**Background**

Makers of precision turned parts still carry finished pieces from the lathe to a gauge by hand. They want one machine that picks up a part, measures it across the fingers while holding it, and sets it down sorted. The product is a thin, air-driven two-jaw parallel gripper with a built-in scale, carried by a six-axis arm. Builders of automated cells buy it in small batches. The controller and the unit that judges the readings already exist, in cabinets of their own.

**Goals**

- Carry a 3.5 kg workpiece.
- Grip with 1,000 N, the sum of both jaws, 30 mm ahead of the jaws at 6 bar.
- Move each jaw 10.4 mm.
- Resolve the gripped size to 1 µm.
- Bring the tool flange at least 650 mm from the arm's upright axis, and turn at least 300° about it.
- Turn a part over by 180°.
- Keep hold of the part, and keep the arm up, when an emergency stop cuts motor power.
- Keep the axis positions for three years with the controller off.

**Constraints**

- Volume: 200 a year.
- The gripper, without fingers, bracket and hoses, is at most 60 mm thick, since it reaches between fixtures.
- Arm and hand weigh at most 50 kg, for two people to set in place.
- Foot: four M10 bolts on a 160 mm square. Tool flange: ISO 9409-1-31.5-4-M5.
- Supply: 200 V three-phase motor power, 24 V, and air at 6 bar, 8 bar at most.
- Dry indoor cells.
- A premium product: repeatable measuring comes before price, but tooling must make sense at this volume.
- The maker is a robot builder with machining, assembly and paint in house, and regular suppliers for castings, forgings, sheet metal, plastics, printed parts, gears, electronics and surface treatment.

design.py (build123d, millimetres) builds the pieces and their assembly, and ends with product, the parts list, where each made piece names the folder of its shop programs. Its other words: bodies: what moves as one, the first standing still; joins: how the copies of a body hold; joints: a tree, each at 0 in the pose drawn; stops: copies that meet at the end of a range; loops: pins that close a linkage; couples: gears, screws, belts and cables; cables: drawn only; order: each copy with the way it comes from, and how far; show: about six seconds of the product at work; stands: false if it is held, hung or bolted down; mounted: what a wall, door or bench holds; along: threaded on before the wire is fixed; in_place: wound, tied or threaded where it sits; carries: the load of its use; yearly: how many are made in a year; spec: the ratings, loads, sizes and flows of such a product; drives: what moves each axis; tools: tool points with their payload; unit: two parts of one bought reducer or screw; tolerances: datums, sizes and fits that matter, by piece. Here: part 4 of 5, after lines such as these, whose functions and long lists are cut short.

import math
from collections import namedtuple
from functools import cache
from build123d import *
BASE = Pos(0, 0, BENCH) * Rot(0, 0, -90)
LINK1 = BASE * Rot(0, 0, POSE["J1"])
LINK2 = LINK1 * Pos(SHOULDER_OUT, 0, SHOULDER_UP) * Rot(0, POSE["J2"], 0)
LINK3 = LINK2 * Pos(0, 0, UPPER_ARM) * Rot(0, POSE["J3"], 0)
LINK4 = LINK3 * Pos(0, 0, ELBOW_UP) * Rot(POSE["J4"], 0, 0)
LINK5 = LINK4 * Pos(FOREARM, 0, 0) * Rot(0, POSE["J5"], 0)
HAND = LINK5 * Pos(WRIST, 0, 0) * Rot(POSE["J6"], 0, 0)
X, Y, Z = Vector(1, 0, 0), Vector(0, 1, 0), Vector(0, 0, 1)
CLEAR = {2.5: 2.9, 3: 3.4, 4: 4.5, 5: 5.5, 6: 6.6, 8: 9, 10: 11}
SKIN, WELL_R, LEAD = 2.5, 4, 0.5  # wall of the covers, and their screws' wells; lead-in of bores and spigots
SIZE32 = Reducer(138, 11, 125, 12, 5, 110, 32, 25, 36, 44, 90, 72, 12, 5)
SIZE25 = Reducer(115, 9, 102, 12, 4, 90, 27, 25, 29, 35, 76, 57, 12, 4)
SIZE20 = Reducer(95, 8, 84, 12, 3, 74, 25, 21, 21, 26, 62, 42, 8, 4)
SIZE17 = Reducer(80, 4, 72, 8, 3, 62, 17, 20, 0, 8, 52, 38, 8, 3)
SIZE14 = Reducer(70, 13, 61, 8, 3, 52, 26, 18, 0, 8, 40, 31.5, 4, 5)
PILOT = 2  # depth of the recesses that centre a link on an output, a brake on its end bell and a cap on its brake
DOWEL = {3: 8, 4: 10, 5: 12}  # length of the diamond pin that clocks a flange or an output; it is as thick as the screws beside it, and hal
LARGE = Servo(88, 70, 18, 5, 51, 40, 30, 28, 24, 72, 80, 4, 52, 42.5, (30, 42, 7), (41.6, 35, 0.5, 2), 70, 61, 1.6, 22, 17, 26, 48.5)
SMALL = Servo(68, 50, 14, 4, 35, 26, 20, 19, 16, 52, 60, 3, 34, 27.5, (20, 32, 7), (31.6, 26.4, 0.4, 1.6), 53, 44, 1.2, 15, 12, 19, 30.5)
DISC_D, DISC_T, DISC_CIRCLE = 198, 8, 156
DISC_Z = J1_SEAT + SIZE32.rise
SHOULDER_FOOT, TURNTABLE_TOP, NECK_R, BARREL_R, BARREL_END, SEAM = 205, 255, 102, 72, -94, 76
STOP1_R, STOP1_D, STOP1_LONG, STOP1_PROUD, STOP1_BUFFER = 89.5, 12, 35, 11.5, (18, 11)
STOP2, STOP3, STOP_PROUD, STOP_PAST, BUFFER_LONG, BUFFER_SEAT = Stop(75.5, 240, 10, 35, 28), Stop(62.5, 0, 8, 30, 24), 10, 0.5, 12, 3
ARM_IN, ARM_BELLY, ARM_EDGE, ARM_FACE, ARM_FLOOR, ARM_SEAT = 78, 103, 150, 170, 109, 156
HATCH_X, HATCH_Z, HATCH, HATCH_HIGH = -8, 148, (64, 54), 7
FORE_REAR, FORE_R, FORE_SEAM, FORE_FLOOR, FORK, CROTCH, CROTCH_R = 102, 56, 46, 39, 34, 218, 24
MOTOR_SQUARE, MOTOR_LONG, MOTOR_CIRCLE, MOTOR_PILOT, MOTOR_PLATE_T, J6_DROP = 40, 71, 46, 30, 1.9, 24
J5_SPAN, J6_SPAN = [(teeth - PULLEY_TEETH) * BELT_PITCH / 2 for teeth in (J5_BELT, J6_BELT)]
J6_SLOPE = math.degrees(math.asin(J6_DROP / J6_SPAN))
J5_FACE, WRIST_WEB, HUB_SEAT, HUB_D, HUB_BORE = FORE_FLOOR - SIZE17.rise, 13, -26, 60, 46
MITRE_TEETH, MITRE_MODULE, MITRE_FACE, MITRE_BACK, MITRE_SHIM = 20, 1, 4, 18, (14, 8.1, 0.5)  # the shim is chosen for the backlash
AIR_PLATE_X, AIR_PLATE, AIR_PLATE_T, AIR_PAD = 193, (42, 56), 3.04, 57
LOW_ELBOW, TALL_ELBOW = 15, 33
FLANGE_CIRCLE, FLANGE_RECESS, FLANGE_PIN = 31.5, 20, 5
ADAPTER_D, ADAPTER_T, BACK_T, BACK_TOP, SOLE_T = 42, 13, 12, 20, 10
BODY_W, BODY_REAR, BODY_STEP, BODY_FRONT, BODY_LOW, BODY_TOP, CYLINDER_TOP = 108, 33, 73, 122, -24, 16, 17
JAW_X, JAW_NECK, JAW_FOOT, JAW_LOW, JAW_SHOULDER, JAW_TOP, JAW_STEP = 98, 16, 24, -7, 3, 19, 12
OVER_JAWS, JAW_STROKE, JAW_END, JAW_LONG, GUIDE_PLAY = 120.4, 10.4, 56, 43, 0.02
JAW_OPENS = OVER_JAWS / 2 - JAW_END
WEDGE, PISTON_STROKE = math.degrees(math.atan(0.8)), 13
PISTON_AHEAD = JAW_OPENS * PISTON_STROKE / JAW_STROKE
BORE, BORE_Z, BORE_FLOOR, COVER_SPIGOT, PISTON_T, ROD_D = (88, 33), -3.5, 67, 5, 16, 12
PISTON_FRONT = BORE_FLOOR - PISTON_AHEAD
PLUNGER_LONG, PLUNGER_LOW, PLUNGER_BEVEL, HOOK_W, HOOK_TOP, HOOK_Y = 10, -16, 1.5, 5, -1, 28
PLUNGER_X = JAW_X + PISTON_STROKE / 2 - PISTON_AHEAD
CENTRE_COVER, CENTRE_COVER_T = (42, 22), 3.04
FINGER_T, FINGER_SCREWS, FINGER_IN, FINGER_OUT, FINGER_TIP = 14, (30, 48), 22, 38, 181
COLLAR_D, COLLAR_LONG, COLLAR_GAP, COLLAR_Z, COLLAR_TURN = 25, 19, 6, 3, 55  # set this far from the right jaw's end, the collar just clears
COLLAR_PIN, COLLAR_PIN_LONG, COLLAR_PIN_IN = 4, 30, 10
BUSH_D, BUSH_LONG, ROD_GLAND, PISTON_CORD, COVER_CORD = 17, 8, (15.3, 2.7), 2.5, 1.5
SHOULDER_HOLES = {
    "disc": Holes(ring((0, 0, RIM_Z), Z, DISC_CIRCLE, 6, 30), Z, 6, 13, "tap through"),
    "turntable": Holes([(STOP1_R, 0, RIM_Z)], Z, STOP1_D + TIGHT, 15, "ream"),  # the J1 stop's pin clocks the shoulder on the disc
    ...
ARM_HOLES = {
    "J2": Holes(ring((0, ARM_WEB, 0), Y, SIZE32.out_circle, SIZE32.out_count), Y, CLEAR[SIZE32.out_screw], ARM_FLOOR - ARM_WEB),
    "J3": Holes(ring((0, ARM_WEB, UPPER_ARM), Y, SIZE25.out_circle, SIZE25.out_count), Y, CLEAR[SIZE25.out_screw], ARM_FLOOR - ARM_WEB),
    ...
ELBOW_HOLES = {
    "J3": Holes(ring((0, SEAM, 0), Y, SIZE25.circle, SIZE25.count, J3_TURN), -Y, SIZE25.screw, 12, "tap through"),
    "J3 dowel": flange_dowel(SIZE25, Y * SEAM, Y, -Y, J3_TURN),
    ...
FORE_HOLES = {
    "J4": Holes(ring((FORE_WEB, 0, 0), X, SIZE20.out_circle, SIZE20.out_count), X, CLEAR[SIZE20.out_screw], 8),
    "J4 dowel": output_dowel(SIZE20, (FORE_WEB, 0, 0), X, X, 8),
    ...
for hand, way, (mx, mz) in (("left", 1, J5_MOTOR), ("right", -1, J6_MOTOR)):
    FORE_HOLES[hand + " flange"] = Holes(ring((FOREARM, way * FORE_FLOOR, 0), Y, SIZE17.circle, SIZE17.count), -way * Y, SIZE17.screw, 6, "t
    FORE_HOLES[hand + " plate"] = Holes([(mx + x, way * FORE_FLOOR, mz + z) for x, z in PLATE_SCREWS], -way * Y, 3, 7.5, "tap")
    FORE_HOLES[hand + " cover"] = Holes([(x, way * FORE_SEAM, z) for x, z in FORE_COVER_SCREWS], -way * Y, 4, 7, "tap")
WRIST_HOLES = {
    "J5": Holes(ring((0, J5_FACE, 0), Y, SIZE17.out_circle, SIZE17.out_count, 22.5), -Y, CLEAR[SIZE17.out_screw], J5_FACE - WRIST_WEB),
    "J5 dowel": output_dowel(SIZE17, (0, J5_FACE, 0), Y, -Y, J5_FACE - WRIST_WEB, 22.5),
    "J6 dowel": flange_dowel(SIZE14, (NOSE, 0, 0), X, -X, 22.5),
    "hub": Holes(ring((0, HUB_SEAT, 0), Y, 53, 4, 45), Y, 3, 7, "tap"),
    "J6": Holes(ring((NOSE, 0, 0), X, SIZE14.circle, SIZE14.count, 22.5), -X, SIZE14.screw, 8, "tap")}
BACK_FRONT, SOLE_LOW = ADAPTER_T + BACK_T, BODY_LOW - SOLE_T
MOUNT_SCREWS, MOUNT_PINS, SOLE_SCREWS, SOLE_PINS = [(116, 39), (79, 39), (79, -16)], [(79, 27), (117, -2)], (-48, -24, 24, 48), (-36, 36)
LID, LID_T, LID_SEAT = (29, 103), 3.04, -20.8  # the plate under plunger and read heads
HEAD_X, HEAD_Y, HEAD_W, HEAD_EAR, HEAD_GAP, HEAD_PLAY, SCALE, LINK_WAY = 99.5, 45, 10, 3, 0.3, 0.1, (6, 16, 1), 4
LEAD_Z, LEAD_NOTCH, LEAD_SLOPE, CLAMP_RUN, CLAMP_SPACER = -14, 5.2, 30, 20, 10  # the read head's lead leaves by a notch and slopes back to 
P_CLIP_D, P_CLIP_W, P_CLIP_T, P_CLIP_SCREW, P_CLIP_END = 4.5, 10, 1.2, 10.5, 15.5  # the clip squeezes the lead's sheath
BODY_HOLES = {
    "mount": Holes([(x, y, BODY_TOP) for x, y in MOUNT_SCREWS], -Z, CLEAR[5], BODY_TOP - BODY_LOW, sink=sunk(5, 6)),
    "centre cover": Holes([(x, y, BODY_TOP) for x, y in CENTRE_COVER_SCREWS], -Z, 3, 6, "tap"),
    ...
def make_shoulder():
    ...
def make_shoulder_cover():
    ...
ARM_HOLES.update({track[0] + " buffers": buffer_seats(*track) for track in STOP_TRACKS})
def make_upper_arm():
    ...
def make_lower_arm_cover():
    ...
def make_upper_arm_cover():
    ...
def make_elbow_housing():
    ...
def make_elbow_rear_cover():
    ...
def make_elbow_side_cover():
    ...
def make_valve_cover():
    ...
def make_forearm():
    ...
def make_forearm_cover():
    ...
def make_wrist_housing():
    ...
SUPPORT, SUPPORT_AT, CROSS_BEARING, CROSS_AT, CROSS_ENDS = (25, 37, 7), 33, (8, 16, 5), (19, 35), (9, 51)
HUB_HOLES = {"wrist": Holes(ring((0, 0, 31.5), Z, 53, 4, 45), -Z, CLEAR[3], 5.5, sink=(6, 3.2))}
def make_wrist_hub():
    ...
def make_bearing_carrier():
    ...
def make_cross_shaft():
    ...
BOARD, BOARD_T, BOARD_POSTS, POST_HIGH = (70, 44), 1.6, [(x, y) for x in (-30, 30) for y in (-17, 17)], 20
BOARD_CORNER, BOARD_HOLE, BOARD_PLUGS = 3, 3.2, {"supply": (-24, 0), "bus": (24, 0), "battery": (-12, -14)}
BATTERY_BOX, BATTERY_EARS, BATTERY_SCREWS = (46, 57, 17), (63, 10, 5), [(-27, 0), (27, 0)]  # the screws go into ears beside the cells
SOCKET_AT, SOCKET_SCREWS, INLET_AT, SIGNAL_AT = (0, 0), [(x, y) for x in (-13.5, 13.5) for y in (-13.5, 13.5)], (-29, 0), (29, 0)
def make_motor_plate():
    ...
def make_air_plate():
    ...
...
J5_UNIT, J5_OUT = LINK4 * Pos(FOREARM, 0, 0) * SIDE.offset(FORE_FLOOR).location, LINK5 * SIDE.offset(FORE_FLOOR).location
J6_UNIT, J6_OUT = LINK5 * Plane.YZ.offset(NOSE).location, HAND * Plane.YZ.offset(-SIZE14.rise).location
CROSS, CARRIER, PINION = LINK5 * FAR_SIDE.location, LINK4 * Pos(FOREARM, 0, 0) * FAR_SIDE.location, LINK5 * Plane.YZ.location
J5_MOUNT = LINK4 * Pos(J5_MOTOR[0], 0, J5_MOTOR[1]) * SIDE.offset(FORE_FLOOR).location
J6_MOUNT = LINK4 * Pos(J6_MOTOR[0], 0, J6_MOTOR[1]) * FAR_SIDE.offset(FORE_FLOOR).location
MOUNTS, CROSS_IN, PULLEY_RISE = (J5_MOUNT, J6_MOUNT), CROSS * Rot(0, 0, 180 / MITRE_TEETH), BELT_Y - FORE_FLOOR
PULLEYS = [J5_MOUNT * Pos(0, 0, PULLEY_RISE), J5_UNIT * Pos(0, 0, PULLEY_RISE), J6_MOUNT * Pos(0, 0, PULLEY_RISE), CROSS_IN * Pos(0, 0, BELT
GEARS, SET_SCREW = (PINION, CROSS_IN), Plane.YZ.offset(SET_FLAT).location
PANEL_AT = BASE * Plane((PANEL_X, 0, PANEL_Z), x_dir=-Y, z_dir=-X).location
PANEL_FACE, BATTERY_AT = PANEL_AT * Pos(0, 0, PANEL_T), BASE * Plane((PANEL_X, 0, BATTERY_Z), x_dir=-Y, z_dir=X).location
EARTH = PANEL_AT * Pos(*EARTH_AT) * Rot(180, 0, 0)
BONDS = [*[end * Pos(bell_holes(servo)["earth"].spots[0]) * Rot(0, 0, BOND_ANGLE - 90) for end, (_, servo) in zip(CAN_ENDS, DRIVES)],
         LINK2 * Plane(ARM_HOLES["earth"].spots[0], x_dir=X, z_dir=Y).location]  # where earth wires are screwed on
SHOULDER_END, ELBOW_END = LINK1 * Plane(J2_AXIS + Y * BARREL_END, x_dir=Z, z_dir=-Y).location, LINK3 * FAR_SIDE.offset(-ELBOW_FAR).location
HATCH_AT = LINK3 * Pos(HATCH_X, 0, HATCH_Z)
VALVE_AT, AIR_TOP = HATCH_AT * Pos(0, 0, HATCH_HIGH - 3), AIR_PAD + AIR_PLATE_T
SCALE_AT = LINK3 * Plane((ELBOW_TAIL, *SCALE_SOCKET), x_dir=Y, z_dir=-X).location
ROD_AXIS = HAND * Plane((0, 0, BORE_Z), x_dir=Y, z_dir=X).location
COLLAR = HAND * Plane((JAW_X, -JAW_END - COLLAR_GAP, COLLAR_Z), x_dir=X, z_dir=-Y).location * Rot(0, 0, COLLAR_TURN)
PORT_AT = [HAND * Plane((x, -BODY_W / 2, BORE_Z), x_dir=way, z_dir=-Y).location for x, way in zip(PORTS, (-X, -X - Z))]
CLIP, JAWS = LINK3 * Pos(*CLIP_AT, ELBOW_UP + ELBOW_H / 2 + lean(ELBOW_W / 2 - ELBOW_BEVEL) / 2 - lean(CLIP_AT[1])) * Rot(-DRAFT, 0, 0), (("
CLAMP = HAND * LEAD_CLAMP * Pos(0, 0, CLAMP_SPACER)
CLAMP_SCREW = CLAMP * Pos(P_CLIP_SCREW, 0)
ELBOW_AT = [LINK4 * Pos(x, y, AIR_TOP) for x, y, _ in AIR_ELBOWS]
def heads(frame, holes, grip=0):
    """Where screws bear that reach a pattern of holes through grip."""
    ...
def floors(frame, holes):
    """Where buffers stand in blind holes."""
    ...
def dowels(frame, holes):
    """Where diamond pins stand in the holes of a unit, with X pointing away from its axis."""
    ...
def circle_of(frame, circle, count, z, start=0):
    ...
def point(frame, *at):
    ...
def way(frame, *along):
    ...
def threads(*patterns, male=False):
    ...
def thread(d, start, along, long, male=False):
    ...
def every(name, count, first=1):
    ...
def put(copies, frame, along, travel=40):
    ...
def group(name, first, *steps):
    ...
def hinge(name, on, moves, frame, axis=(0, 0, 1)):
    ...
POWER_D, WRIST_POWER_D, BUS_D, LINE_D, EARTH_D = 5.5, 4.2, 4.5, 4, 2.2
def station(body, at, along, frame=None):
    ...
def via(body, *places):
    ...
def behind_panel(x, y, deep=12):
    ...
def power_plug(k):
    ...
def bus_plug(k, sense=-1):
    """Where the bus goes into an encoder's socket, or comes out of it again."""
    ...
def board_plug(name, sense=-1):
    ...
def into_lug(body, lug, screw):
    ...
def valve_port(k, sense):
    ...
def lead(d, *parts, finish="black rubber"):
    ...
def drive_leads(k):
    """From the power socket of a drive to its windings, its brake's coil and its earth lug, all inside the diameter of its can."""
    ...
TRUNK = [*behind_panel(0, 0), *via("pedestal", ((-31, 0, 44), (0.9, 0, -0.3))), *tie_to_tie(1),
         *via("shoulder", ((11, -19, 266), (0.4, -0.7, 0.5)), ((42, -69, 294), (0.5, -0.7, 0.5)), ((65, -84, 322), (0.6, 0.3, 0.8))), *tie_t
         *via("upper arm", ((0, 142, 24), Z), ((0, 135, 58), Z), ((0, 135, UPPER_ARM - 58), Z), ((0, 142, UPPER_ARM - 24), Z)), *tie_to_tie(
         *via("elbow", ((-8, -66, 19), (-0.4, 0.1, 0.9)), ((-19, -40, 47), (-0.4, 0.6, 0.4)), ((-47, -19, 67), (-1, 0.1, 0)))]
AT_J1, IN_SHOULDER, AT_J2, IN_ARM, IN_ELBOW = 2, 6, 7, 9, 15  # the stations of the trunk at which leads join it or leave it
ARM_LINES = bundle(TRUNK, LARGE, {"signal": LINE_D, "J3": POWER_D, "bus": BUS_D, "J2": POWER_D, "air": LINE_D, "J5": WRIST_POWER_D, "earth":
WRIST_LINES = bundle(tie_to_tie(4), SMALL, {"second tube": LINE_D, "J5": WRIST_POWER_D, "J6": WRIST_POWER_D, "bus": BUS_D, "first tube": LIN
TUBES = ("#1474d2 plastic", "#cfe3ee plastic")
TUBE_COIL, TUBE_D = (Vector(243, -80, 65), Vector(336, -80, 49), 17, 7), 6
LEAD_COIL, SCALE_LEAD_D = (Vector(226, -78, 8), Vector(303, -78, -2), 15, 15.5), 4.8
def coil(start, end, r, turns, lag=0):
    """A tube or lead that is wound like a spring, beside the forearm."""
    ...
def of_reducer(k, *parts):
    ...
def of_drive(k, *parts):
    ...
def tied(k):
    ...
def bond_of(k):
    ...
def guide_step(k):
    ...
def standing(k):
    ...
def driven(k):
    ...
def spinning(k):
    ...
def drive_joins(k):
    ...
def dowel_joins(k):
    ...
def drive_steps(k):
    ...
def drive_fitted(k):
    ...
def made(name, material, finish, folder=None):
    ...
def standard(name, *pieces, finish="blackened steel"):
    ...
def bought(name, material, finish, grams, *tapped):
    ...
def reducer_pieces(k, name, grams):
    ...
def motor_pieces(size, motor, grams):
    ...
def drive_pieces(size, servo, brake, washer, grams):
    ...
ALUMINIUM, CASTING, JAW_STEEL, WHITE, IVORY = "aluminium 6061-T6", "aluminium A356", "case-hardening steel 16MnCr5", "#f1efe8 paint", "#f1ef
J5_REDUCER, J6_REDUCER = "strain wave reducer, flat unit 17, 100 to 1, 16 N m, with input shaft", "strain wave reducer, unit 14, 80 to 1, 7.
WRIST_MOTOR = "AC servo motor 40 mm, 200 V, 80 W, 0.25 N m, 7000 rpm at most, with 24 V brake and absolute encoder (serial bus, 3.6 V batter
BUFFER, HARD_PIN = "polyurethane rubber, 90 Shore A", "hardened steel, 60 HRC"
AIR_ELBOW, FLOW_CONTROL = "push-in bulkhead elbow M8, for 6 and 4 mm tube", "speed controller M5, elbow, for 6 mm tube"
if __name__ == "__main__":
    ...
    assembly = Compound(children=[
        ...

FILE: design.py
        LINK1 * Pos(STOP1_R, 0, DISC_Z - PILOT - STOP1_PROUD) * make_ring(STOP1_D, 0, STOP1_LONG, 1),  # Turntable stop-1
        LINK1 * Pos(STOP1_R, 0, DISC_Z - PILOT - STOP1_BUFFER[1]) * make_ring(STOP1_BUFFER[0], STOP1_D + 0.1, STOP1_BUFFER[1], LEAD),  # J1 buffer-1
        LINK1 * make_shoulder(),  # Shoulder-1
        *[at * make_cap_screw(6, 20) for at in heads(LINK1, SHOULDER_HOLES["disc"], DISC_T + PILOT)],  # Shoulder screw
        *[at * make_screw_plug() for at in heads(LINK1, SHOULDER_HOLES["plug"])],  # Screw plug
        *[at * make_button_screw(5, 6) for at in heads(LINK1, SHOULDER_HOLES["grease"])],  # Grease screw
        *[at * make_ring(STOP2.d, 0, STOP2.long, 0.8) for at in heads(LINK1, SHOULDER_HOLES["stop"], STOP_PROUD - STOP2.long)],  # J2 stop pin
        *[at * make_cap_screw(5, 20) for at in heads(LINK1, SHOULDER_HOLES["reducer"], SIZE32.flange)],  # J2 flange screw
        SHOULDER_END * make_shoulder_cover(),  # Shoulder cover-1
        *[at * make_cap_screw(4, 10) for at in heads(LINK1, SHOULDER_HOLES["cover"], 3)],  # Shoulder cover screw
        LINK2 * make_upper_arm(),  # Upper arm-1
        *[at * make_cap_screw(5, 16) for at in circle_of(J2_OUT, SIZE32.out_circle, SIZE32.out_count, ARM_FLOOR - SEAM)],  # J2 output screw
        *[at * make_cap_screw(4, 16) for at in circle_of(J3_OUT, SIZE25.out_circle, SIZE25.out_count, ARM_FLOOR - SEAM)],  # J3 output screw
        *[at * make_ring(STOP2.d, 0, BUFFER_LONG, LEAD) for at in floors(LINK2, ARM_HOLES["J2 buffers"])],  # J2 buffer
        *[at * make_ring(STOP3.d, 0, BUFFER_LONG, LEAD) for at in floors(LINK2, ARM_HOLES["J3 buffers"])],  # J3 buffer
        LINK2 * make_lower_arm_cover(),  # Lower arm cover-1
        LINK2 * make_upper_arm_cover(),  # Upper arm cover-1
        *[at * make_cap_screw(4, 10) for at in heads(LINK2, ARM_HOLES["covers"], 3)],  # Arm cover screw
        *[at * make_button_screw(6, 8) for at in heads(LINK2, ARM_HOLES["blanks"])],  # Blanking screw
        LINK3 * make_elbow_housing(),  # Elbow housing-1

        *[at * make_ring(STOP3.d, 0, STOP3.long, 0.8) for at in heads(LINK3, ELBOW_HOLES["stop"], STOP_PROUD - STOP3.long)],  # J3 stop pin
        *[at * make_cap_screw(4, 20) for at in heads(LINK3, ELBOW_HOLES["J3"], SIZE25.flange)],  # J3 flange screw
        *[at * make_cap_screw(3, 16) for at in heads(LINK3, ELBOW_HOLES["J4"], SIZE20.flange)],  # J4 flange screw
        ELBOW_END * make_elbow_side_cover(),  # Elbow side cover-1
        *[at * make_cap_screw(4, 10) for at in heads(LINK3, ELBOW_HOLES["side"], 3)],  # Side cover screw
        LINK3 * make_elbow_rear_cover(),  # Elbow rear cover-1
        *[at * make_cap_screw(4, 10) for at in heads(LINK3, ELBOW_HOLES["tail"], 3)],  # Rear cover screw
        HATCH_AT * make_valve_cover(),  # Valve cover-1
        *[at * make_cap_screw(4, 10) for at in heads(LINK3, ELBOW_HOLES["hatch"], 3)],  # Valve cover screw
        VALVE_AT * make_solenoid_valve(),  # Solenoid valve-1
        *[at * make_button_screw(3, 8) for at in heads(VALVE_AT, VALVE_THREADS, 3)],  # Valve screw
        CLIP * make_lead_clip(),  # Lead clip-1
        LINK4 * make_forearm(),  # Forearm-1
        *[at * make_cap_screw(4, 16) for at in circle_of(J4_OUT, SIZE20.out_circle, SIZE20.out_count, SIZE20.rise + 8)],  # J4 output screw
        LINK4 * Plane.YZ.offset(CROTCH).location * make_hole_plug(),  # Hole plug-1
        *[LINK4 * Rot(turn, 0, 0) * make_forearm_cover() for turn in (0, 180)],  # Forearm cover
        *[at * make_cap_screw(4, 8) for side in ("left", "right") for at in heads(LINK4, FORE_HOLES[side + " cover"], 2)],  # Forearm cover screw
        LINK4 * Pos(0, 0, AIR_PAD) * make_air_plate(),  # Air plate-1
        *[at * make_cap_screw(4, 10) for at in heads(LINK4, FORE_HOLES["air plate"], AIR_PLATE_T)],  # Air plate screw, thread lock
        *[ELBOW_AT[k] * make_air_elbow(LOW_ELBOW) for k in (0, 2)],  # Air elbow
        ELBOW_AT[1] * make_air_elbow(TALL_ELBOW),  # Tall air elbow-1
        *[mount * make_wrist_motor_stator() for mount in MOUNTS],  # Wrist motor stator
        *[mount * make_wrist_motor_brake() for mount in MOUNTS],  # Wrist motor brake
        *[mount * make_wrist_motor_encoder() for mount in MOUNTS],  # Wrist motor encoder
        *[mount * make_wrist_motor_rotor() for mount in MOUNTS],  # Wrist motor rotor
        *[mount * Rot(0, 0, 90) * make_motor_plate() for mount in MOUNTS],  # Motor plate
        *[at * make_button_screw(3, 6) for mount in MOUNTS for at in heads(mount, MOTOR_THREADS, MOTOR_PLATE_T)],  # Motor screw, thread lock
        *[at * make_button_screw(3, 6) for side in ("left", "right") for at in heads(LINK4, FORE_HOLES[side + " plate"], MOTOR_PLATE_T)],  # Motor plate screw, thread lock
        *[at * make_pulley(True) for at in PULLEYS[::2]],  # Pulley
        *[at * make_pulley(False) for at in PULLEYS[1::2]],  # Plain pulley
        *[at * SET_SCREW * Pos(0, 0, 6) * make_set_screw(3, 6) for at in PULLEYS],  # Pulley screw, thread lock
        PULLEYS[0] * Rot(0, 0, 90) * make_belt(J5_SPAN),  # J5 belt-1
        PULLEYS[2] * Rot(0, 0, J6_SLOPE - 90) * make_belt(J6_SPAN),  # J6 belt-1
        J5_UNIT * make_j5_reducer_housing(),  # J5 reducer housing-1
        J5_OUT * make_j5_reducer_output(),  # J5 reducer output-1
        J5_UNIT * make_flatted_shaft(-SIZE17.depth, 12, (4, 12)),  # J5 reducer input-1
        *[at * make_dowel(3) for at in dowels(J5_UNIT, in_flange(SIZE17))],  # J5 flange pin
        *[at * make_dowel(3) for at in dowels(J5_OUT, in_output(SIZE17, -1, 22.5))],  # J5 output pin
        *[at * make_cap_screw(3, 8) for at in heads(LINK4, FORE_HOLES["left flange"], SIZE17.flange)],  # J5 flange screw
        CARRIER * make_bearing_carrier(),  # Bearing carrier-1
        *[at * make_cap_screw(3, 8) for at in heads(LINK4, FORE_HOLES["right flange"], SIZE17.flange)],  # Carrier screw
        CARRIER * Pos(0, 0, SUPPORT_AT) * make_outer_ring(*SUPPORT),  # Support outer ring-1
        CROSS * Pos(0, 0, SUPPORT_AT) * make_inner_ring(*SUPPORT),  # Support inner ring-1
        LINK5 * make_wrist_housing(),  # Wrist housing-1
        *[at * make_cap_screw(3, 12) for at in heads(J5_OUT, J5_THREADS, J5_FACE - WRIST_WEB)],  # J5 output screw
        CROSS * make_wrist_hub(),  # Wrist hub-1
        *[at * make_cap_screw(3, 8) for at in heads(CROSS, HUB_HOLES["wrist"], -3.2)],  # Hub screw, thread lock
        *[CROSS * Pos(0, 0, z) * make_outer_ring(*CROSS_BEARING) for z in CROSS_AT],  # Cross outer ring
        *[CROSS * Pos(0, 0, z) * make_inner_ring(*CROSS_BEARING) for z in CROSS_AT],  # Cross inner ring
        CROSS_IN * make_cross_shaft(),  # Cross shaft-1
        *[at * make_mitre_gear() for at in GEARS],  # Mitre gear
        *[at * Pos(0, 0, 15) * SET_SCREW * Pos(0, 0, 4) * make_set_screw(3, 4) for at in GEARS],  # Gear screw, thread lock
        J6_UNIT * make_j6_reducer_housing(),  # J6 reducer housing-1
        PINION * make_j6_reducer_input(),  # J6 reducer input-1
        PINION * Pos(0, 0, MITRE_BACK) * make_ring(*MITRE_SHIM),  # Gear shim-1
        *[at * make_dowel(3) for at in dowels(J6_UNIT, in_flange(SIZE14, 22.5))],  # J6 flange pin
        J6_OUT * make_tool_flange(),  # Tool flange-1
        *[at * make_cap_screw(3, 16) for at in heads(LINK5, WRIST_HOLES["J6"], SIZE14.flange - 3)],  # J6 flange screw
        HAND * Plane.YZ.location * make_adapter(),  # Adapter-1
        HAND * Plane((-5.5, 0, FLANGE_CIRCLE / 2), z_dir=X).location * make_ring(FLANGE_PIN, 0, 30, 0.5),  # Flange pin-1
        HAND * make_bracket_back(),  # Bracket back-1
        *[at * make_cap_screw(5, 25) for at in heads(HAND, BACK_HOLES["flange"], -6)],  # Tool screw
        HAND * make_bracket_sole(),  # Bracket sole-1
        *[at * make_cap_screw(5, 20) for at in heads(HAND, BACK_HOLES["sole"], SOLE_T)],  # Sole screw
        *[HAND * Pos(x, y, SOLE_LOW + 0.5) * make_ring(5, 0, 16, 0.5) for x, y in MOUNT_PINS],  # Mount pin
        *[HAND * Pos(ADAPTER_T + BACK_T / 2, y, SOLE_LOW + 0.5) * make_ring(5, 0, 16, 0.5) for y in SOLE_PINS],  # Sole pin
        HAND * make_gripper_body(),  # Gripper body-1
        *[at * make_cap_screw(5, 40) for at in heads(HAND, BODY_HOLES["mount"], -6)],  # Mount screw
        ROD_AXIS * Pos(0, 0, BORE_FLOOR) * make_rod_bush(),  # Rod bush-1
        ROD_AXIS * Pos(0, 0, BORE_FLOOR + BUSH_LONG + ROD_GLAND[1] / 2) * make_o_ring(ROD_D, 2),  # Rod seal-1
        HAND * make_cylinder_cover(),  # Cylinder cover-1
        HAND * Pos(BODY_REAR + COVER_GROOVE[0] + COVER_GROOVE[1] / 2, 0, 0) * make_oval_ring(COVER_GROOVE[2] - COVER_CORD / 2, COVER_CORD),  # Cover seal-1
        *[at * make_countersunk_screw(4, 12) for at in heads(HAND, END_COVER_HOLES["screws"])],  # Cylinder screw
        *[at * make_speed_controller() for at in PORT_AT],  # Speed controller
        HAND * make_piston(),  # Piston-1
        HAND * Pos(PISTON_REAR + PISTON_T / 2, 0, 0) * make_oval_ring(PISTON_GROOVE[1] - PISTON_CORD / 2, PISTON_CORD),  # Piston seal-1
        HAND * Plane((PISTON_FRONT - 3, 0, MAGNET_Z), z_dir=X).location * make_ring(5, 0, 3, 0.15),  # Switch magnet-1
        ROD_AXIS * Pos(0, 0, PISTON_FRONT - ROD_SEAT + SEALING_RING[2]) * make_piston_rod(),  # Piston rod-1
        *[ROD_AXIS * Pos(0, 0, x) * make_ring(*SEALING_RING) for x in (PISTON_REAR + SCREW_SEAT - SEALING_RING[2], PISTON_FRONT - ROD_SEAT)],  # Sealing ring
        ROD_AXIS * Pos(0, 0, PISTON_REAR + SCREW_SEAT - SEALING_RING[2]) * Rot(180, 0, 0) * make_cap_screw(6, 50),  # Piston screw, thread lock-1
        HAND * make_plunger(),  # Plunger-1
        HAND * Pos(0, 0, LID_SEAT - LID_T) * make_plunger_lid(),  # Plunger lid-1
        *[at * make_countersunk_screw(3, 8) for at in heads(HAND, BODY_HOLES["lid"], LID_T)],  # Lid screw
        *[HAND * Pos(0, side * HEAD_Y) * make_read_head() for _, side in JAWS],  # Read head
        *[at * make_button_screw(3, 8) for at in heads(HAND, BODY_HOLES["head"], HEAD_EAR)],  # Read head screw
        CLAMP * make_lead_clamp(),  # Lead clamp-1
        CLAMP_SCREW * Pos(0, 0, -CLAMP_SPACER) * make_ring(8, 4.3, CLAMP_SPACER),  # Clamp spacer-1
        CLAMP_SCREW * Pos(0, 0, P_CLIP_LEGS) * make_ring(9, 4.3, 0.8),  # Clamp washer-1
        CLAMP_SCREW * Pos(0, 0, P_CLIP_LEGS + 0.8) * make_button_screw(4, 20),  # Clamp screw-1
        HAND * Pos(0, 0, BODY_TOP) * make_centre_cover(),  # Centre cover-1
        *[at * make_countersunk_screw(3, 8) for at in heads(HAND, BODY_HOLES["centre cover"], CENTRE_COVER_T)],  # Centre cover screw
        HAND * make_master_jaw(1),  # Left jaw-1
        HAND * make_master_jaw(-1),  # Right jaw-1
        *[HAND * Pos(HEAD_X, side * (HEAD_Y + 1), JAW_LOW + 0.1) * make_scale() for _, side in JAWS],  # Magnetic scale
        *[HAND * Pos(JAW_X, side * y, JAW_TOP - SLEEVE_HALF) * make_ring(SLEEVE_D - 2 * GUIDE_PLAY, CLEAR[6], 4, 0.3) for side in (1, -1) for y in FINGER_SCREWS],  # Locating sleeve
        HAND * make_finger(1),  # Left finger-1
        HAND * make_finger(-1),  # Right finger-1
        *[at * make_cap_screw(6, 16) for side in (1, -1) for at in heads(HAND, finger_holes(side)["screws"], -FINGER_SINK[1])],  # Finger screw
        COLLAR * Pos(0, 0, -COLLAR_GAP - COLLAR_PIN_IN) * make_ring(COLLAR_PIN, 0, COLLAR_PIN_LONG, 0.4),  # Collar pin-1
        COLLAR * make_stop_collar(),  # Stop collar-1
        COLLAR * Plane((COLLAR_PIN / 2 + 8, 0, COLLAR_SCREW_AT), z_dir=X).location * make_set_screw(4, 8),  # Collar screw, thread lock-1
    ])

product = {
    "name": "Thin two-jaw air gripper with scale, on a six-axis arm",
    "yearly": 200,
    "pieces": {
        **made("Pedestal", CASTING, "#27427c paint"), **made("Shoulder", CASTING, WHITE), **made("Upper arm", CASTING, WHITE), **made("Elbow housing", CASTING, WHITE), **made("Forearm", CASTING, WHITE), **made("Wrist housing", CASTING, WHITE),
        **made("Shoulder cover", "ABS", IVORY), **made("Lower arm cover", "ABS", IVORY), **made("Upper arm cover", "ABS", IVORY), **made("Elbow side cover", "ABS", IVORY), **made("Elbow rear cover", "ABS", IVORY),
        **made("Forearm cover", "ABS", IVORY), **made("Valve cover", "PA12", WHITE),
        **made("Floor plate", "steel DC01", "zinc steel"), **made("Battery plate", "steel DC01", "zinc steel"), **made("Connector panel", "mild steel S235", "zinc steel"), **made("Motor plate", "steel DC01", "zinc steel"), **made("Air plate", "mild steel S235", "blackened steel"),
        **made("Backup board", "FR4", "green plastic"), **made("Turntable disc", ALUMINIUM, "aluminium"), **made("Bearing carrier", ALUMINIUM, "aluminium"), **made("Wrist hub", ALUMINIUM, "aluminium"), **made("Cross shaft", "steel C45", "steel"),
        **made("Adapter", ALUMINIUM, "#16171a anodised aluminium"), **made("Bracket back", "mild steel S235", "nickel"), **made("Bracket sole", "mild steel S235", "nickel"),
        **made("Gripper body", "aluminium 7075-T6", "#0f86c8 anodised aluminium"), **made("Cylinder cover", ALUMINIUM, "aluminium"), **made("Piston", ALUMINIUM, "aluminium"), **made("Piston rod", "stainless steel 303", "stainless steel"),
        **made("Rod bush", "phosphor bronze", "bronze"), **made("Plunger", JAW_STEEL, "steel"), **made("Left jaw", JAW_STEEL, "steel"), **made("Right jaw", JAW_STEEL, "steel"),
        **made("Plunger lid", "mild steel S235", "nickel"), **made("Centre cover", "mild steel S235", "nickel"), **made("Left finger", "aluminium 7075-T6", "aluminium"), **made("Right finger", "aluminium 7075-T6", "aluminium"),
        **made("Stop collar", ALUMINIUM, "aluminium"),
        **reducer_pieces(1, "strain wave reducer, hollow unit 32, 100 to 1, 137 N m, 138 flange", (2850, 800, 380)), **reducer_pieces(2, "strain wave reducer, hollow unit 32, 120 to 1, 137 N m, 138 flange", (2850, 800, 380)),
        **reducer_pieces(3, "strain wave reducer, hollow unit 25, 80 to 1, 63 N m, 115 flange", (1430, 420, 200)), **reducer_pieces(4, "strain wave reducer, hollow unit 20, 80 to 1, 34 N m, 95 flange", (960, 280, 130)),
        **motor_pieces("Large", "frameless AC servo motor 70 x 18, 200 V, 1.25 N m, bore 40", (161, 110, 112)), **motor_pieces("Long", "frameless AC servo motor 70 x 28, 200 V, 1.85 N m, bore 40", (290, 110, 163)),
        **motor_pieces("Small", "frameless AC servo motor 50 x 14, 200 V, 0.42 N m, bore 26", (69, 43, 49)),
        **drive_pieces("Large", LARGE, "spring-applied hollow brake 1.5 N m, 24 V, bore 28", "wave spring washer for bearing 6004, 41.6 x 35 x 0.5, 75 N", (330, 60, 12, 40, 1.6)),
        **drive_pieces("Small", SMALL, "spring-applied hollow brake 0.6 N m, 24 V, bore 19", "wave spring washer for bearing 6201, 31.6 x 26.4 x 0.4, 50 N", (190, 35, 8, 16, 0.7)),
        "Power socket": bought("motor power socket, 6 poles, 600 V 9 A, keyed, with a latch and two ears", "PA6", "white plastic", 3),
        "Large bearing inner ring": bought("ball bearing 6806, 30 x 42 x 7", "bearing steel", "steel", 10), "Large bearing outer ring": bought("ball bearing 6806, 30 x 42 x 7", "bearing steel", "steel", 15),
        **standard("BEARING 6804", "Small bearing inner ring", "Small bearing outer ring", finish="steel"),
        **{f"{name} {ring} ring": bought(f"ball bearing {size}, sealed and greased", "bearing steel", "steel", g) for name, size, grams in (("Support", "6805-2RS, 25 x 37 x 7", (9, 13)), ("Cross", "688-2RS, 8 x 16 x 5", (1.5, 2.5)))
           for ring, g in zip(("inner", "outer"), grams)},
        "J5 reducer housing": bought(J5_REDUCER, "alloy steel", "grey steel", 340), "J5 reducer output": bought(J5_REDUCER, "bearing steel", "bright steel", 170, threads(J5_THREADS)), "J5 reducer input": bought(J5_REDUCER, "alloy steel", "bright steel", 11),
        "J6 reducer housing": bought(J6_REDUCER, "alloy steel", "blackened steel", 440), "Tool flange": bought(J6_REDUCER, "bearing steel", "blackened steel", 150, threads(FLANGE_THREADS)), "J6 reducer input": bought(J6_REDUCER, "alloy steel", "bright steel", 21),
        "Wrist motor stator": bought(WRIST_MOTOR, "steel and copper in aluminium", "black paint", 290, threads(MOTOR_THREADS)), "Wrist motor brake": bought(WRIST_MOTOR, "steel", "zinc steel", 160),
        "Wrist motor encoder": bought(WRIST_MOTOR, "PBT", "black plastic", 30), "Wrist motor rotor": bought(WRIST_MOTOR, "steel with neodymium magnets", "steel", 70),
        "Pulley": bought("timing pulley HTD 3M, 24 teeth, for a 6 mm belt, bore 8", "aluminium", "aluminium", 9, thread(3, (10, 0, 0), -X, 6)),
        "Plain pulley": bought("timing pulley HTD 3M, 24 teeth, without flanges, for a 6 mm belt, bore 8", "aluminium", "aluminium", 8, thread(3, (10, 0, 0), -X, 6)),
        "J5 belt": bought("timing belt HTD 288-3M-6", "rubber CR", "black rubber", 4), "J6 belt": bought("timing belt HTD 375-3M-6", "rubber CR", "black rubber", 5),
        "Mitre gear": bought("mitre gear, module 1, 20 teeth, bore 8, hardened", "steel C45", "blackened steel", 14, thread(3, (8, 0, 15), -X, 4)), "Gear shim": bought("shim ring 8 x 14 x 0.5, steel, DIN 988", "steel", "steel", 0.4),
        "Motor socket": bought("circular flange socket, shell 28, 54 poles, 250 V 7 A, keyed", "aluminium", "nickel", 70),
        "Earth lug": bought("angled ring terminal M4, 1.5 mm2", "copper, tinned", "nickel", 1), "Earth lock washer": bought("serrated lock washer DIN 6798 A M4", "spring steel", "zinc steel", 0.1), **standard("ISO4762 M4x5", "Earth screw", finish="zinc steel"),
        "Bonding lug": bought("angled ring terminal M3, 0.5 to 1.5 mm2", "copper, tinned", "nickel", 0.5), "Bonding washer": bought("serrated lock washer DIN 6798 A M3", "spring steel", "zinc steel", 0.1),
        **standard("ISO4762 M3x6", "Bonding screw", finish="zinc steel"),
        "Air inlet": bought("push-in bulkhead M12x1, for 6 and 4 mm tube", "brass", "nickel", 16, thread(12, (0, 0, 0), -Z, 11, True)),
        "Signal socket": bought("panel socket M12x1, 12 poles, keyed", "brass", "nickel", 18, thread(12, (0, 0, 0), -Z, 11, True)),
        "Panel nut": bought("panel nut M12x1, 15 across flats", "brass", "nickel", 2, thread(12, (0, 0, 0), Z, 3)),
        "Battery box": bought("battery box with 3 lithium AA cells in parallel, 3.6 V, with two ears", "ABS", "black plastic", 75, threads(BATTERY_THREADS)),
        "Standoff": bought("hexagon standoff M3 x 20", "brass", "nickel", 3.2, thread(3, (0, 0, 0), Z, POST_HIGH)),
        "Screw plug": bought("screw plug M8 with a 21 mm collar", "steel", "zinc steel", 18, thread(8, (0, 0, 0), -Z, 8, True)),
        "Hole plug": bought("rubber hole plug 50 mm, with a bead", "rubber EPDM", IVORY, 8), "Lead clip": bought("adhesive cable clip for 5 mm", "PA6", "grey plastic", 1),
        "Lead clamp": bought("nylon P-clip 4.5 mm, 10 wide, M4, black", "PA6", "black plastic", 0.6), "Clamp spacer": bought("aluminium round spacer M4 x 10, plain, outside 8", "aluminium", "aluminium", 1),
        **standard("ISO7089 M4", "Clamp washer", finish="zinc steel"), **standard("ISO7380 M4x20", "Clamp screw"),
        **{name: bought("hardened dowel pin 12 m6 x 35, steel, ISO 8734", HARD_PIN, "steel", 31) for name in ("Pedestal stop", "Turntable stop")}, "J1 buffer": bought("polyurethane buffer sleeve 12 x 18 x 11", BUFFER, "#d98a1e plastic", 1.8),
        "J2 buffer": bought("polyurethane buffer plug 10 x 12", BUFFER, "#d98a1e plastic", 1.1), "J3 buffer": bought("polyurethane buffer plug 8 x 12", BUFFER, "#d98a1e plastic", 0.7),
        "J2 stop pin": bought("hardened dowel pin 10 m6 x 35, steel, ISO 8734", HARD_PIN, "steel", 21.5), "J3 stop pin": bought("hardened dowel pin 8 m6 x 30, steel, ISO 8734", HARD_PIN, "steel", 11.8),
        "Collar pin": bought("hardened dowel pin 4 m6 x 30, steel, ISO 8734", HARD_PIN, "steel", 3),
        "Solenoid valve": bought("5/2 double solenoid valve, 24 V 1 W, 4 mm push-in ports, with silenced exhausts", "aluminium", "grey plastic", 45, threads(VALVE_THREADS)),
        "Air elbow": bought(AIR_ELBOW, "PBT", "black plastic", 9, thread(8, (0, 0, 0), -Z, 8, True)), "Tall air elbow": bought("long " + AIR_ELBOW, "PBT", "black plastic", 13, thread(8, (0, 0, 0), -Z, 8, True)),
        "Speed controller": bought(FLOW_CONTROL, "brass", "nickel", 9, thread(5, (0, 0, 0), -Z, 4, True)),
        "Piston seal": bought("O-ring 60 x 2.5, NBR 70", "rubber NBR", "black rubber", 1.2), "Cover seal": bought("O-ring 62 x 1.5, NBR 70", "rubber NBR", "black rubber", 0.5),
        "Rod seal": {"bought": "ORING 12x2"}, "Switch magnet": {"bought": "MAGNET 5x3"}, "Sealing ring": bought("copper sealing ring 6 x 10 x 1", "copper", "copper", 0.4),
        "Magnetic scale": bought("magnetic scale strip 6 x 15, 0.5 um with its head", "magnetic alloy on stainless steel", "black", 0.7),
        "Read head": bought("magnetoresistive read head, 5 V, 0.5 um, with lead", "potted sensor", "black plastic", 6),
        "Locating sleeve": bought("locating sleeve 9 e8 x 6.6 x 4, hardened", "bearing steel", "steel", 0.9),
        **standard("ISO2338 6x30", "Foot pin", finish="steel"), **standard("ISO2338 5x30", "Flange pin", finish="steel"), **standard("ISO2338 5x16", "Mount pin", "Sole pin", finish="steel"),
        **{f"{pin} pin": bought(f"diamond locating pin {d} x {DOWEL[d]}, hardened, with a round shank", HARD_PIN, "steel", grams) for d, grams, pins in (
            (5, 1.6, ("J1 flange", "J1 output", "J2 flange", "J2 output")), (4, 0.85, ("J3 flange", "J3 output", "J4 output")), (3, 0.4, ("J4 flange", "J5 flange", "J5 output", "J6 flange"))) for pin in pins},
        **standard("ISO4762 M10x30", "Foot bolt"), **standard("ISO7089 M10", "Foot washer"),
        **standard("ISO4762 M6x50", "Piston screw, thread lock"), **standard("ISO4762 M6x20", "Shoulder screw"), **standard("ISO4762 M6x16", "Finger screw"),
        **standard("ISO4762 M5x40", "Mount screw"), **standard("ISO4762 M5x25", "Tool screw"), **standard("ISO4762 M5x20", "J1 flange screw", "J2 flange screw", "Sole screw"),
        **standard("ISO4762 M5x16", "J1 output screw", "J2 output screw"),
        **standard("ISO4762 M4x75", "Long tie screw"), **standard("ISO4762 M4x65", "Large tie screw"), **standard("ISO4762 M4x20", "J3 flange screw"), **standard("ISO4762 M4x16", "J3 output screw", "J4 output screw"), **standard("ISO4762 M4x10", "Air plate screw, thread lock"),
        **standard("ISO4762 M4x10", "Shoulder cover screw", "Arm cover screw", "Side cover screw", "Rear cover screw", "Valve cover screw", finish="steel"), **standard("ISO4762 M4x8", "Forearm cover screw", finish="steel"),
        **standard("ISO4762 M3x60", "Small tie screw"), **standard("ISO4762 M3x20", "Encoder cap screw"), **standard("ISO4762 M3x16", "Brake screw", "J4 flange screw", "J6 flange screw"), **standard("ISO4762 M3x12", "J5 output screw"),
        **standard("ISO4762 M3x8", "J5 flange screw", "Carrier screw", "Rotor screw, thread lock", "Hub screw, thread lock"), **standard("ISO4762 M3x6", "Socket screw"),
        **standard("ISO7380 M6x8", "Blanking screw", finish="steel"), **standard("ISO7380 M5x6", "Grease screw"), **standard("ISO7380 M4x10", "Panel screw"), **standard("ISO7380 M4x8", "Floor screw", "Battery plate screw"),
        **standard("ISO7380 M3x8", "Valve screw", finish="steel"), **standard("ISO7380 M3x6", "Standoff screw", "Board screw", "Battery screw", "Encoder screw", "Power socket screw", "Motor screw, thread lock", "Motor plate screw, thread lock"),
        **standard("ISO10642 M4x12", "Cylinder screw"), **standard("ISO7380 M3x8", "Read head screw"), **standard("ISO10642 M3x8", "Lid screw", "Centre cover screw"),
        **standard("ISO4026 M4x8", "Collar screw, thread lock"), **standard("ISO4026 M3x6", "Pulley screw, thread lock"), **standard("ISO4026 M3x4", "Gear screw, thread lock")},
    "bodies": {
        "pedestal": ["Pedestal-1"],
        "shoulder": ["Shoulder-1", "Turntable disc-1", "Turntable stop-1", "J1 buffer-1", "Screw plug-1", "Grease screw-1", "J2 stop pin-1", "Shoulder cover-1", *driven(1), *standing(2),
                     *every("J1 output screw", 12), *every("Shoulder screw", 6), *every("J2 flange screw", 12), *every("Shoulder cover screw", 4)],
        "upper arm": ["Upper arm-1", "Lower arm cover-1", "Upper arm cover-1", *every("J2 buffer", 2), *every("J3 buffer", 2), *bond_of(5), *driven(2), *driven(3),
                      *every("J2 output screw", 12), *every("J3 output screw", 12), *every("Arm cover screw", 6), *every("Blanking screw", 2)],
        "elbow": ["Elbow housing-1", "Elbow side cover-1", "Elbow rear cover-1", "Valve cover-1", "Solenoid valve-1", "Lead clip-1", "J3 stop pin-1", "Signal socket-2", "Panel nut-3", *standing(3), *standing(4),
                  *every("J3 flange screw", 12), *every("J4 flange screw", 12), *every("Side cover screw", 4), *every("Rear cover screw", 4), *every("Valve cover screw", 2), *every("Valve screw", 2)],
        "forearm": ["Forearm-1", "Hole plug-1", "Air plate-1", "Tall air elbow-1", "J5 belt-1", "J6 belt-1", "J5 reducer housing-1", "J5 flange pin-1", "Bearing carrier-1", "Support outer ring-1", *driven(4),
                    *[copy for name in ("Forearm cover", "Air elbow", "Wrist motor stator", "Wrist motor brake", "Wrist motor encoder", "Motor plate") for copy in every(name, 2)],
                    *[copy for name in ("J4 output screw", "Motor screw, thread lock", "Motor plate screw, thread lock", "J5 flange screw", "Carrier screw") for copy in every(name, 8)], *every("Forearm cover screw", 10), *every("Air plate screw, thread lock", 3)],
        "wrist": ["Wrist housing-1", "J5 reducer output-1", "J5 output pin-1", "Wrist hub-1", "Support inner ring-1", "J6 reducer housing-1", "J6 flange pin-1",
                  *every("Cross outer ring", 2), *every("J5 output screw", 8), *every("Hub screw, thread lock", 4), *every("J6 flange screw", 8)],
        "hand": ["Tool flange-1", "Adapter-1", "Flange pin-1", "Bracket back-1", "Bracket sole-1", "Gripper body-1", "Rod bush-1", "Rod seal-1", "Cylinder cover-1", "Cover seal-1", "Plunger lid-1", *every("Lid screw", 2), "Centre cover-1", *every("Read head", 2), *every("Sole pin", 2),
                 "Lead clamp-1", "Clamp spacer-1", "Clamp washer-1", "Clamp screw-1", *every("Tool screw", 4), *every("Sole screw", 4), *every("Mount pin", 2), *every("Mount screw", 3), *every("Cylinder screw", 4), *every("Speed controller", 2), *every("Read head screw", 2), *every("Centre cover screw", 4)],
        "piston": ["Piston-1", "Piston seal-1", "Switch magnet-1", "Piston rod-1", *every("Sealing ring", 2), "Piston screw, thread lock-1", "Plunger-1"],
        "left jaw": ["Left jaw-1", "Left finger-1", "Magnetic scale-1", *every("Locating sleeve", 2), *every("Finger screw", 2)],
        "right jaw": ["Right jaw-1", "Right finger-1", "Magnetic scale-2", "Collar pin-1", "Stop collar-1", "Collar screw, thread lock-1", *every("Locating sleeve", 2, 3), *every("Finger screw", 2, 3)],
        **{f"J{k} rotor": spinning(k) for k in (1, 2, 3, 4)},
        "J5 rotor": ["Wrist motor rotor-1", "Pulley-1", "Pulley screw, thread lock-1"], "J5 input": ["J5 reducer input-1", "Plain pulley-1", "Pulley screw, thread lock-2"],
        "J6 rotor": ["Wrist motor rotor-2", "Pulley-2", "Pulley screw, thread lock-3"], "J6 input": ["J6 reducer input-1", "Gear shim-1", "Mitre gear-1", "Gear screw, thread lock-1"],
        "cross shaft": ["Cross shaft-1", "Mitre gear-2", "Gear screw, thread lock-2", "Plain pulley-2", "Pulley screw, thread lock-4", *every("Cross inner ring", 2)]},
    "joins": [  # glue is retaining compound on pins, rings and hubs, epoxy on stators, magnets, sleeves, buffers and the scales, and its own tape on the clip
        *[join for k in (1, 2, 3, 4) for join in drive_joins(k)], *[[pin, "Pedestal-1", "press"] for pin in every("Foot pin", 2)], ["Lead clip-1", "Elbow housing-1", "glue"], ["Hole plug-1", "Forearm-1", "press"],
        *[join for k in range(1, 7) for join in dowel_joins(k)], ["Pedestal stop-1", "Pedestal-1", "press"], ["Turntable stop-1", "Turntable disc-1", "press"], ["J1 buffer-1", "Turntable stop-1", "glue"],
        *[[buffer, "Upper arm-1", "glue"] for buffer in every("J2 buffer", 2) + every("J3 buffer", 2)], ["Support inner ring-1", "Wrist hub-1", "press"],
        *[[f"Cross {ring}-{k}", seat_of, how] for k in (1, 2) for ring, seat_of, how in (("outer ring", "Wrist hub-1", "press"), ("inner ring", "Cross shaft-1", "glue"))],
        *[[*of_drive(k, "sleeve guide"), web, "press"] for k, web in enumerate(("Turntable disc-1", "Upper arm-1", "Upper arm-1", "Forearm-1"), 1)], ["J2 stop pin-1", "Shoulder-1", "glue"], ["J3 stop pin-1", "Elbow housing-1", "glue"],
        ["Flange pin-1", "Adapter-1", "press"], *[[pin, "Bracket sole-1", "press"] for pin in every("Mount pin", 2) + every("Sole pin", 2)], ["Rod bush-1", "Gripper body-1", "press"], ["Switch magnet-1", "Piston-1", "glue"],
        ["Magnetic scale-1", "Left jaw-1", "glue"], ["Magnetic scale-2", "Right jaw-1", "glue"], ["Collar pin-1", "Right jaw-1", "glue"]],
    "joints": [
        hinge("J1", "pedestal", "shoulder", J1_UNIT), hinge("J2", "shoulder", "upper arm", J2_UNIT), hinge("J3", "upper arm", "elbow", J3_UNIT),
        hinge("J4", "elbow", "forearm", J4_UNIT), hinge("J5", "forearm", "wrist", J5_UNIT), hinge("J6", "wrist", "hand", J6_UNIT),
        *[hinge(f"J{k} rotor", on, f"J{k} rotor", UNITS[k - 1][0]) for k, on in enumerate(("pedestal", "shoulder", "elbow", "elbow"), 1)],
        hinge("J5 input", "forearm", "J5 input", J5_UNIT), hinge("J5 rotor", "forearm", "J5 rotor", J5_MOUNT),
        hinge("J6 input", "wrist", "J6 input", J6_UNIT), hinge("cross shaft", "wrist", "cross shaft", CROSS), hinge("J6 rotor", "forearm", "J6 rotor", J6_MOUNT),
        {"name": "piston", "type": "slide", "on": "hand", "moves": "piston", "at": point(ROD_AXIS, 0, 0, PISTON_FRONT), "axis": way(HAND, *X), "range": [PISTON_AHEAD - PISTON_STROKE, PISTON_AHEAD]},
        *[{"name": jaw, "type": "slide", "on": "hand", "moves": jaw, "at": point(HAND, JAW_X, side * HOOK_Y, 0), "axis": way(HAND, 0, side, 0), "range": [JAW_OPENS - JAW_STROKE, JAW_OPENS]} for jaw, side in JAWS]],
    # The ranges of J1 to J6 are the controller's; J1, J2 and J3 meet the buffers of their hard stops half a degree beyond them, and are mastered there.
    # J4 to J6 are mastered by a level on the forearm's top and on the bracket, with the harness untwisted. A cell's program keeps the hand and its lines off the forearm.
    "stops": [{"joint": "piston", "at": PISTON_AHEAD, "between": ["Piston-1", "Gripper body-1"]}, {"joint": "piston", "at": PISTON_AHEAD - PISTON_STROKE, "between": ["Piston-1", "Cylinder cover-1"]}],
    "loops": [{"type": "slot", "between": [jaw, "piston"], "at": point(HAND, PLUNGER_X, side * HOOK_Y, BORE_Z), "axis": way(HAND, *Z), "along": way(HAND, PISTON_STROKE, -side * JAW_STROKE, 0)} for jaw, side in JAWS],
    "couples": [
        *[{"follows": f"J{k} rotor", "drive": f"J{k}", "ratio": ratio, "between": of_reducer(k, "input", "output"), "unit": True} for k, ratio in enumerate((-100, -120, 80, -80), 1)],
        {"follows": "J5 input", "drive": "J5", "ratio": -100, "between": ["J5 reducer input-1", "J5 reducer output-1"], "unit": True},
        {"follows": "J5 rotor", "drive": "J5 input", "between": ["Pulley-1", "Plain pulley-1"], "belt": "J5 belt-1"},
        {"follows": "J6 input", "drive": "J6", "ratio": -80, "between": ["J6 reducer input-1", "Tool flange-1"], "unit": True},
        {"follows": "cross shaft", "drive": "J6 input", "ratio": -1, "between": ["Mitre gear-2", "Mitre gear-1"]},
        # The cross shaft rides in the wrist, so J5 adds its own angle to this belt, and the controller takes it off again
        {"follows": "J6 rotor", "drive": "cross shaft", "between": ["Pulley-2", "Plain pulley-2"], "belt": "J6 belt-1"}],

    "drives": [
        *[{"joint": f"J{k}", "by": of_drive(k, "stator", "rotor"), "rated": rated, "peak": peak, "speed": speed, "brake": True} for k, (rated, peak, speed) in enumerate(((81, 210, 260), (137, 250, 240), (63, 137, 300), (22, 62, 300)), 1)],
        {"joint": "J5", "by": ["Wrist motor stator-1", "Wrist motor rotor-1"], "rated": 16, "peak": 37, "speed": 300, "brake": True},
        {"joint": "J6", "by": ["Wrist motor stator-2", "Wrist motor rotor-2"], "rated": 7.8, "peak": 23, "speed": 480, "brake": True, "with": "J5"},
        {"joint": "piston", "by": ["Gripper body-1", "Piston-1"], "rated": 1300, "peak": 1730, "speed": 90}],  # at 6 and 8 bar
    "tools": [{"on": "Gripper body-1", "at": point(HAND, 156, 0, JAW_TOP + FINGER_T / 2), "payload_kg": 3.5}],
    # Supply: the controller stands in its own cabinet, with the fuses, the drivers, the brake outputs and the stop button, whose contactors cut the drivers' 200 V; the brakes then close.
    # Rails, all through the motor socket: 200 V three-phase to each motor (J1 and J3 2.7 A, J2 4 A, each limited to 7 A; J4 1 A, 3 A peak; J5 and J6 0.9 A, 2.7 A peak), 24 V 2 A for six brakes, 5.3 V 0.5 A for six encoders.
    # Each motor has a lead of its own from the motor socket to its power socket: 3 phases and earth (0.75 mm2 for J1 to J3, 0.34 mm2 for the others) and a brake pair of 0.14 mm2, in thin-wall ETFE under a PUR jacket.
    # On J1 to J4 three wires go on from that socket to the windings, two to the brake and one to earth.
    # The encoders have sockets of their own, on one screened bus of three pairs (5 V, battery, data) that runs from the backup board through all six in turn.
    # The board's fuse and diode pass on 4.9 V. The battery feeds only the encoders' battery inputs, 0.18 mA in all, which keep the turn counts for over four years while the controller is off.
    # Earth: a screw of its own on the panel, on each end bell and in the upper arm; the wrist motors' cases earth the forearm. Wrist and hand carry 5 V at most.
    # The signal socket brings 24 V 0.1 A for the valve's two coils and 5 V 0.2 A for the two read heads, and takes their counts back; the valve keeps its place at a stop, so the hand holds on.
    # Air at 6 bar goes from the inlet to the valve, and through two tubes, the elbows, the twin coil and the speed controllers to each side of the piston; the valve exhausts into the elbow housing, whose covers are not sealed.
    # Inside, the harness is tied at both ends of each sleeve, and twists between the ties. Outside, the twin coil gives about 450 mm for J5 and J6, and the curly part of the scales' lead about 900 mm for J4, J5 and J6 together.
    "cables": [
        # Motors and brakes
        lead(POWER_D, behind_panel(8, -8), via("pedestal", ((-46, -18, 46), (0.9, -0.2, -0.4))), power_plug(1)),
        lead(POWER_D, ARM_LINES["J2"][:IN_SHOULDER], via("shoulder", ((75, -83, 304), (0.9, -0.3, 0.4))), power_plug(2)),
        lead(POWER_D, ARM_LINES["J3"][:IN_ELBOW], via("elbow", ((0, -70, -39), (-0.6, 0.1, -0.8)), ((-33, -70, -26), (0.1, 0, 1))), power_plug(3)),
        lead(WRIST_POWER_D, ARM_LINES["J4"], via("elbow", ((-59, -17, 80), (0.3, -0.2, 0.8))), power_plug(4)),
        lead(WRIST_POWER_D, ARM_LINES["J5"], via("elbow", ((-64, -9, 70), (-0.9, 0.1, 0.5)), ((-60, -6, 95), (1, 0.1, 0.2))), WRIST_LINES["J5"], via("forearm", ((152, -16, 22), (0.5, -0.2, 0.8))), power_plug(5)),
        lead(WRIST_POWER_D, TRUNK, via("elbow", ((-70, -20, 79), (-0.7, 0.5, 0.7)), ((-66, 0, 90), (0.9, 0.4, 0.2))), WRIST_LINES["J6"], via("forearm", ((142, 10, 5), (0.4, 0.9, 0.2))), power_plug(6)),
        *[wire for k in range(1, 5) for wire in drive_leads(k)],
        # Backup board and encoder bus
        lead(BUS_D, behind_panel(-8, 8), via("pedestal", ((-70, 19, 91), (0.6, 0.4, 0.7)), ((-64, 23, 115), (0.1, -0.1, 0.9))), board_plug("supply")),
        lead(2, [station("pedestal", (BOARD_PLUGS["battery"][0], y, z), along, BATTERY_AT) for y, z, along in ((-27, BATTERY_BOX[2], Z), (-27, 26, Z), (-20.5, 32.5, Y))], board_plug("battery"), finish="red rubber"),
        lead(BUS_D, board_plug("bus", 1), via("pedestal", ((-61, -17, 111), (0.1, 0.3, -1)), ((-47, -1, 86), (0.5, 0.5, -0.6)), ((-24, 22, 58), (0.8, -0.1, -0.5))), bus_plug(1)),
        lead(BUS_D, bus_plug(1, 1), via("pedestal", ((19, 21, 47), (0.8, -0.4, -0.6)), ((18, -5, 40), (-0.7, -0.6, 0.5))), ARM_LINES["bus"][AT_J1:IN_SHOULDER],
             via("shoulder", ((49, -86, 294), (-0.1, -0.9, 0.3)), ((47, -82, 335), (0.9, 0.5, 0.3))), bus_plug(2)),
        lead(BUS_D, bus_plug(2, 1), via("shoulder", ((37, -68, 370), (0.1, 0.6, 0.8)), ((95, -77, 342), (-0.9, -0.1, -0.6))), ARM_LINES["bus"][AT_J2:IN_ELBOW],
             via("elbow", ((22, -66, -28), (1, 0.2, 0)), ((30, -57, -3), (-0.8, 0.2, 0.6))), bus_plug(3)),
        lead(BUS_D, bus_plug(3, 1), via("elbow", ((9, -58, 20), (-0.5, 0, 0.9)), ((-9, -38, 40), (-0.6, 0.7, 0.4)), ((-41, -5, 65), (-0.6, 0.6, 0.5)), ((-47, 5, 81), (0.3, 0.4, 1))), bus_plug(4)),
        lead(BUS_D, bus_plug(4, 1), via("elbow", ((-50, 35, 102), (-0.1, 0.3, 0.9)), ((-55, 19, 120), (-0.1, -1, -0.2))), WRIST_LINES["bus"],
             via("forearm", ((151, 5, 21), (0.9, -0.4, 0.5)), ((181, -14, 32), (0.9, -0.3, 0))), bus_plug(5)),
        lead(BUS_D, bus_plug(5, 1), via("forearm", ((173, -8, 25), (-0.7, 0.2, -0.7)), ((146, 15, 11), (-0.7, 0.4, -0.6))), bus_plug(6)),
        # Earth, signals and air inside the arm
        lead(EARTH_D, behind_panel(2, 11.5), via("pedestal", ((-88, -7, 74), (0.3, -0.8, 0.5))), into_lug("pedestal", EARTH, 4), finish="green rubber"),
        lead(EARTH_D, ARM_LINES["earth"][:IN_ARM], via("upper arm", ((-3, 126, -13), (-0.3, 0, -0.8))), into_lug("upper arm", BONDS[4], 3), finish="green rubber"),
        lead(LINE_D, behind_panel(*SIGNAL_AT, 11), via("pedestal", ((-62, -13, 60), (0.9, 0.4, 0.1))), ARM_LINES["signal"][1:],
             via("elbow", ((-62, -9, 59), (-0.3, 1, 0)), ((-67, 4, 69), (0, 0.3, 0.9))), [station("elbow", (0, 0, -11), Z, SCALE_AT)]),
        *[lead(1.3, [station("elbow", (off, -4, -11), -Z, SCALE_AT)], via("elbow", ((-70, 16 + off, 108), (0.2, 0, 1)), ((-50, 16 + off, 129), (1, 0, 0.3)), ((HATCH_X - VALVE[0] / 2, 14 + off, 141), (1, 0, 0.3)))) for off in (-1.5, 0, 1.5)],
        lead(LINE_D, behind_panel(*INLET_AT, 11), via("pedestal", ((-63, 16, 49), (0.9, -0.3, -0.3))), ARM_LINES["air"][1:], via("elbow", ((-62, -27, 85), (0.1, -0.3, 0.9)), ((-22, -5, 123), (0.9, 0.3, 0.2))), valve_port(1, 1), finish="white plastic"),
        lead(LINE_D, valve_port(2, -1), via("elbow", ((-31, 4, 123), (-1, 0, 0.1)), ((-47, 1, 110), (-0.2, -0.2, -1))), WRIST_LINES["first tube"],
             via("forearm", ((156, 7, 30), (0.9, 0.3, 0.3))), [station("forearm", (0, 0, -8), Z, ELBOW_AT[0])], finish=TUBES[0]),
        lead(LINE_D, valve_port(0, -1), via("elbow", ((-27, -11, 124), (-0.8, -0.2, 0.1)), ((-48, -7, 108), (-0.1, 0.1, -1))), WRIST_LINES["second tube"],
             via("forearm", ((167, 0, 33), (1, 0.1, 0.1))), [station("forearm", (0, 0, -8), Z, ELBOW_AT[1])], finish=TUBES[1]),
        # The twin coil, the scales' lead and the link between the read heads
        lead(TUBE_D, [station("forearm", (16, 0, LOW_ELBOW), X, ELBOW_AT[0])], via("forearm", ((239, 7, 78), (0.7, -0.7, 0.2)), ((250, -22, 83), (0.2, -1, 0.1)), ((243, -62, 84), (0, -0.9, 0.3))), coil(*TUBE_COIL),
             via("hand", ((-26, -63, -3), (0.7, -0.5, 0.5)), ((4, -64, 0), (1, 0.2, -0.4))), [station("hand", (15, 0, 7.5), -X, PORT_AT[0])], finish=TUBES[0]),
        lead(TUBE_D, [station("forearm", (16, 0, TALL_ELBOW), X, ELBOW_AT[1])], via("forearm", ((243, -5, 96), (0.7, -0.8, 0)), ((253, -32, 96), (0.2, -0.9, -0.1)), ((251, -62, 89), (0, -0.9, -0.1))), coil(*TUBE_COIL, TUBE_D + 0.3),
             via("hand", ((-9, -57, -17), (0.5, -0.6, 0.6)), ((40, -69, -23), (0.7, 0.7, 0.1))), [station("hand", (15, 0, 7.5), -X, PORT_AT[1])], finish=TUBES[1]),
        lead(SCALE_LEAD_D, [station("elbow", (0, 0, 13), Z, SCALE_AT)], via("elbow", ((-122, 20, 104), (0.1, 0.2, 1)), ((-84, 30, 142), (0.8, 0.1, 0.5))), [station("elbow", (x, 0, 6), X, CLIP) for x in (-9, 9)],
             via("elbow", ((71, 22, 169), (1, -0.3, 0.15))), via("forearm", ((139, -8, 83), (1, -0.55, -0.05)), ((196, -58, 57), (1, -0.5, -0.7))), coil(*LEAD_COIL), via("forearm", ((322, -66, 16), (1, -0.2, 0.2))),
             via("hand", ((10, -70, -50), (1, 0, 0))), [station("hand", (0, y, P_CLIP_AXIS), -Y, CLAMP) for y in (P_CLIP_W / 2, -P_CLIP_W / 2)], via("hand", *[((HEAD_X, -HEAD_Y - HEAD_W / 2 - out, LEAD_Z), Y) for out in (2, 0)])),
        lead(2.5, via("hand", *[((HEAD_X, side * (HEAD_Y - HEAD_W / 2), LID_SEAT + HEAD_EAR / 2), Y) for side in (-1, 1)]))],
    "order": [
        {"put": ["Pedestal-1"]}, *drive_steps(1), *drive_fitted(1), put("Pedestal stop-1", BASE, Z),
        group("turntable", "Turntable disc-1", put("Turntable stop-1", BASE, -Z), put("J1 buffer-1", BASE, -Z), guide_step(1)), put("@turntable", BASE, Z), put(every("J1 output screw", 12), BASE, Z), *tied(1),
        put("Shoulder-1", BASE, Z, 60), put(every("Shoulder screw", 6), BASE, -Z, 240),
        group("panel", "Connector panel-1", put(["Motor socket-1", "Air inlet-1", "Signal socket-1"], PANEL_AT, Z), put(every("Socket screw", 4), PANEL_AT, Z), put(every("Panel nut", 2), PANEL_AT, -Z),
              *[put(f"Earth {part}-1", EARTH, Z) for part in ("lock washer", "lug", "screw")]),
        put("@panel", PANEL_AT, Z), put(every("Panel screw", 4), PANEL_AT, Z),
        group("battery", "Battery plate-1", put([*every("Standoff", 4), "Battery box-1"], BATTERY_AT, Z), put([*every("Standoff screw", 4), *every("Battery screw", 2)], BATTERY_AT, -Z),
              put("Backup board-1", BATTERY_AT, Z), put(every("Board screw", 4), BATTERY_AT, Z)),
        put("@battery", BATTERY_AT, -Z), put(every("Battery plate screw", 4), BATTERY_AT, -Z), put("Floor plate-1", BASE, -Z), put(every("Floor screw", 6), BASE, -Z), put(every("Foot pin", 2), BASE, -Z),
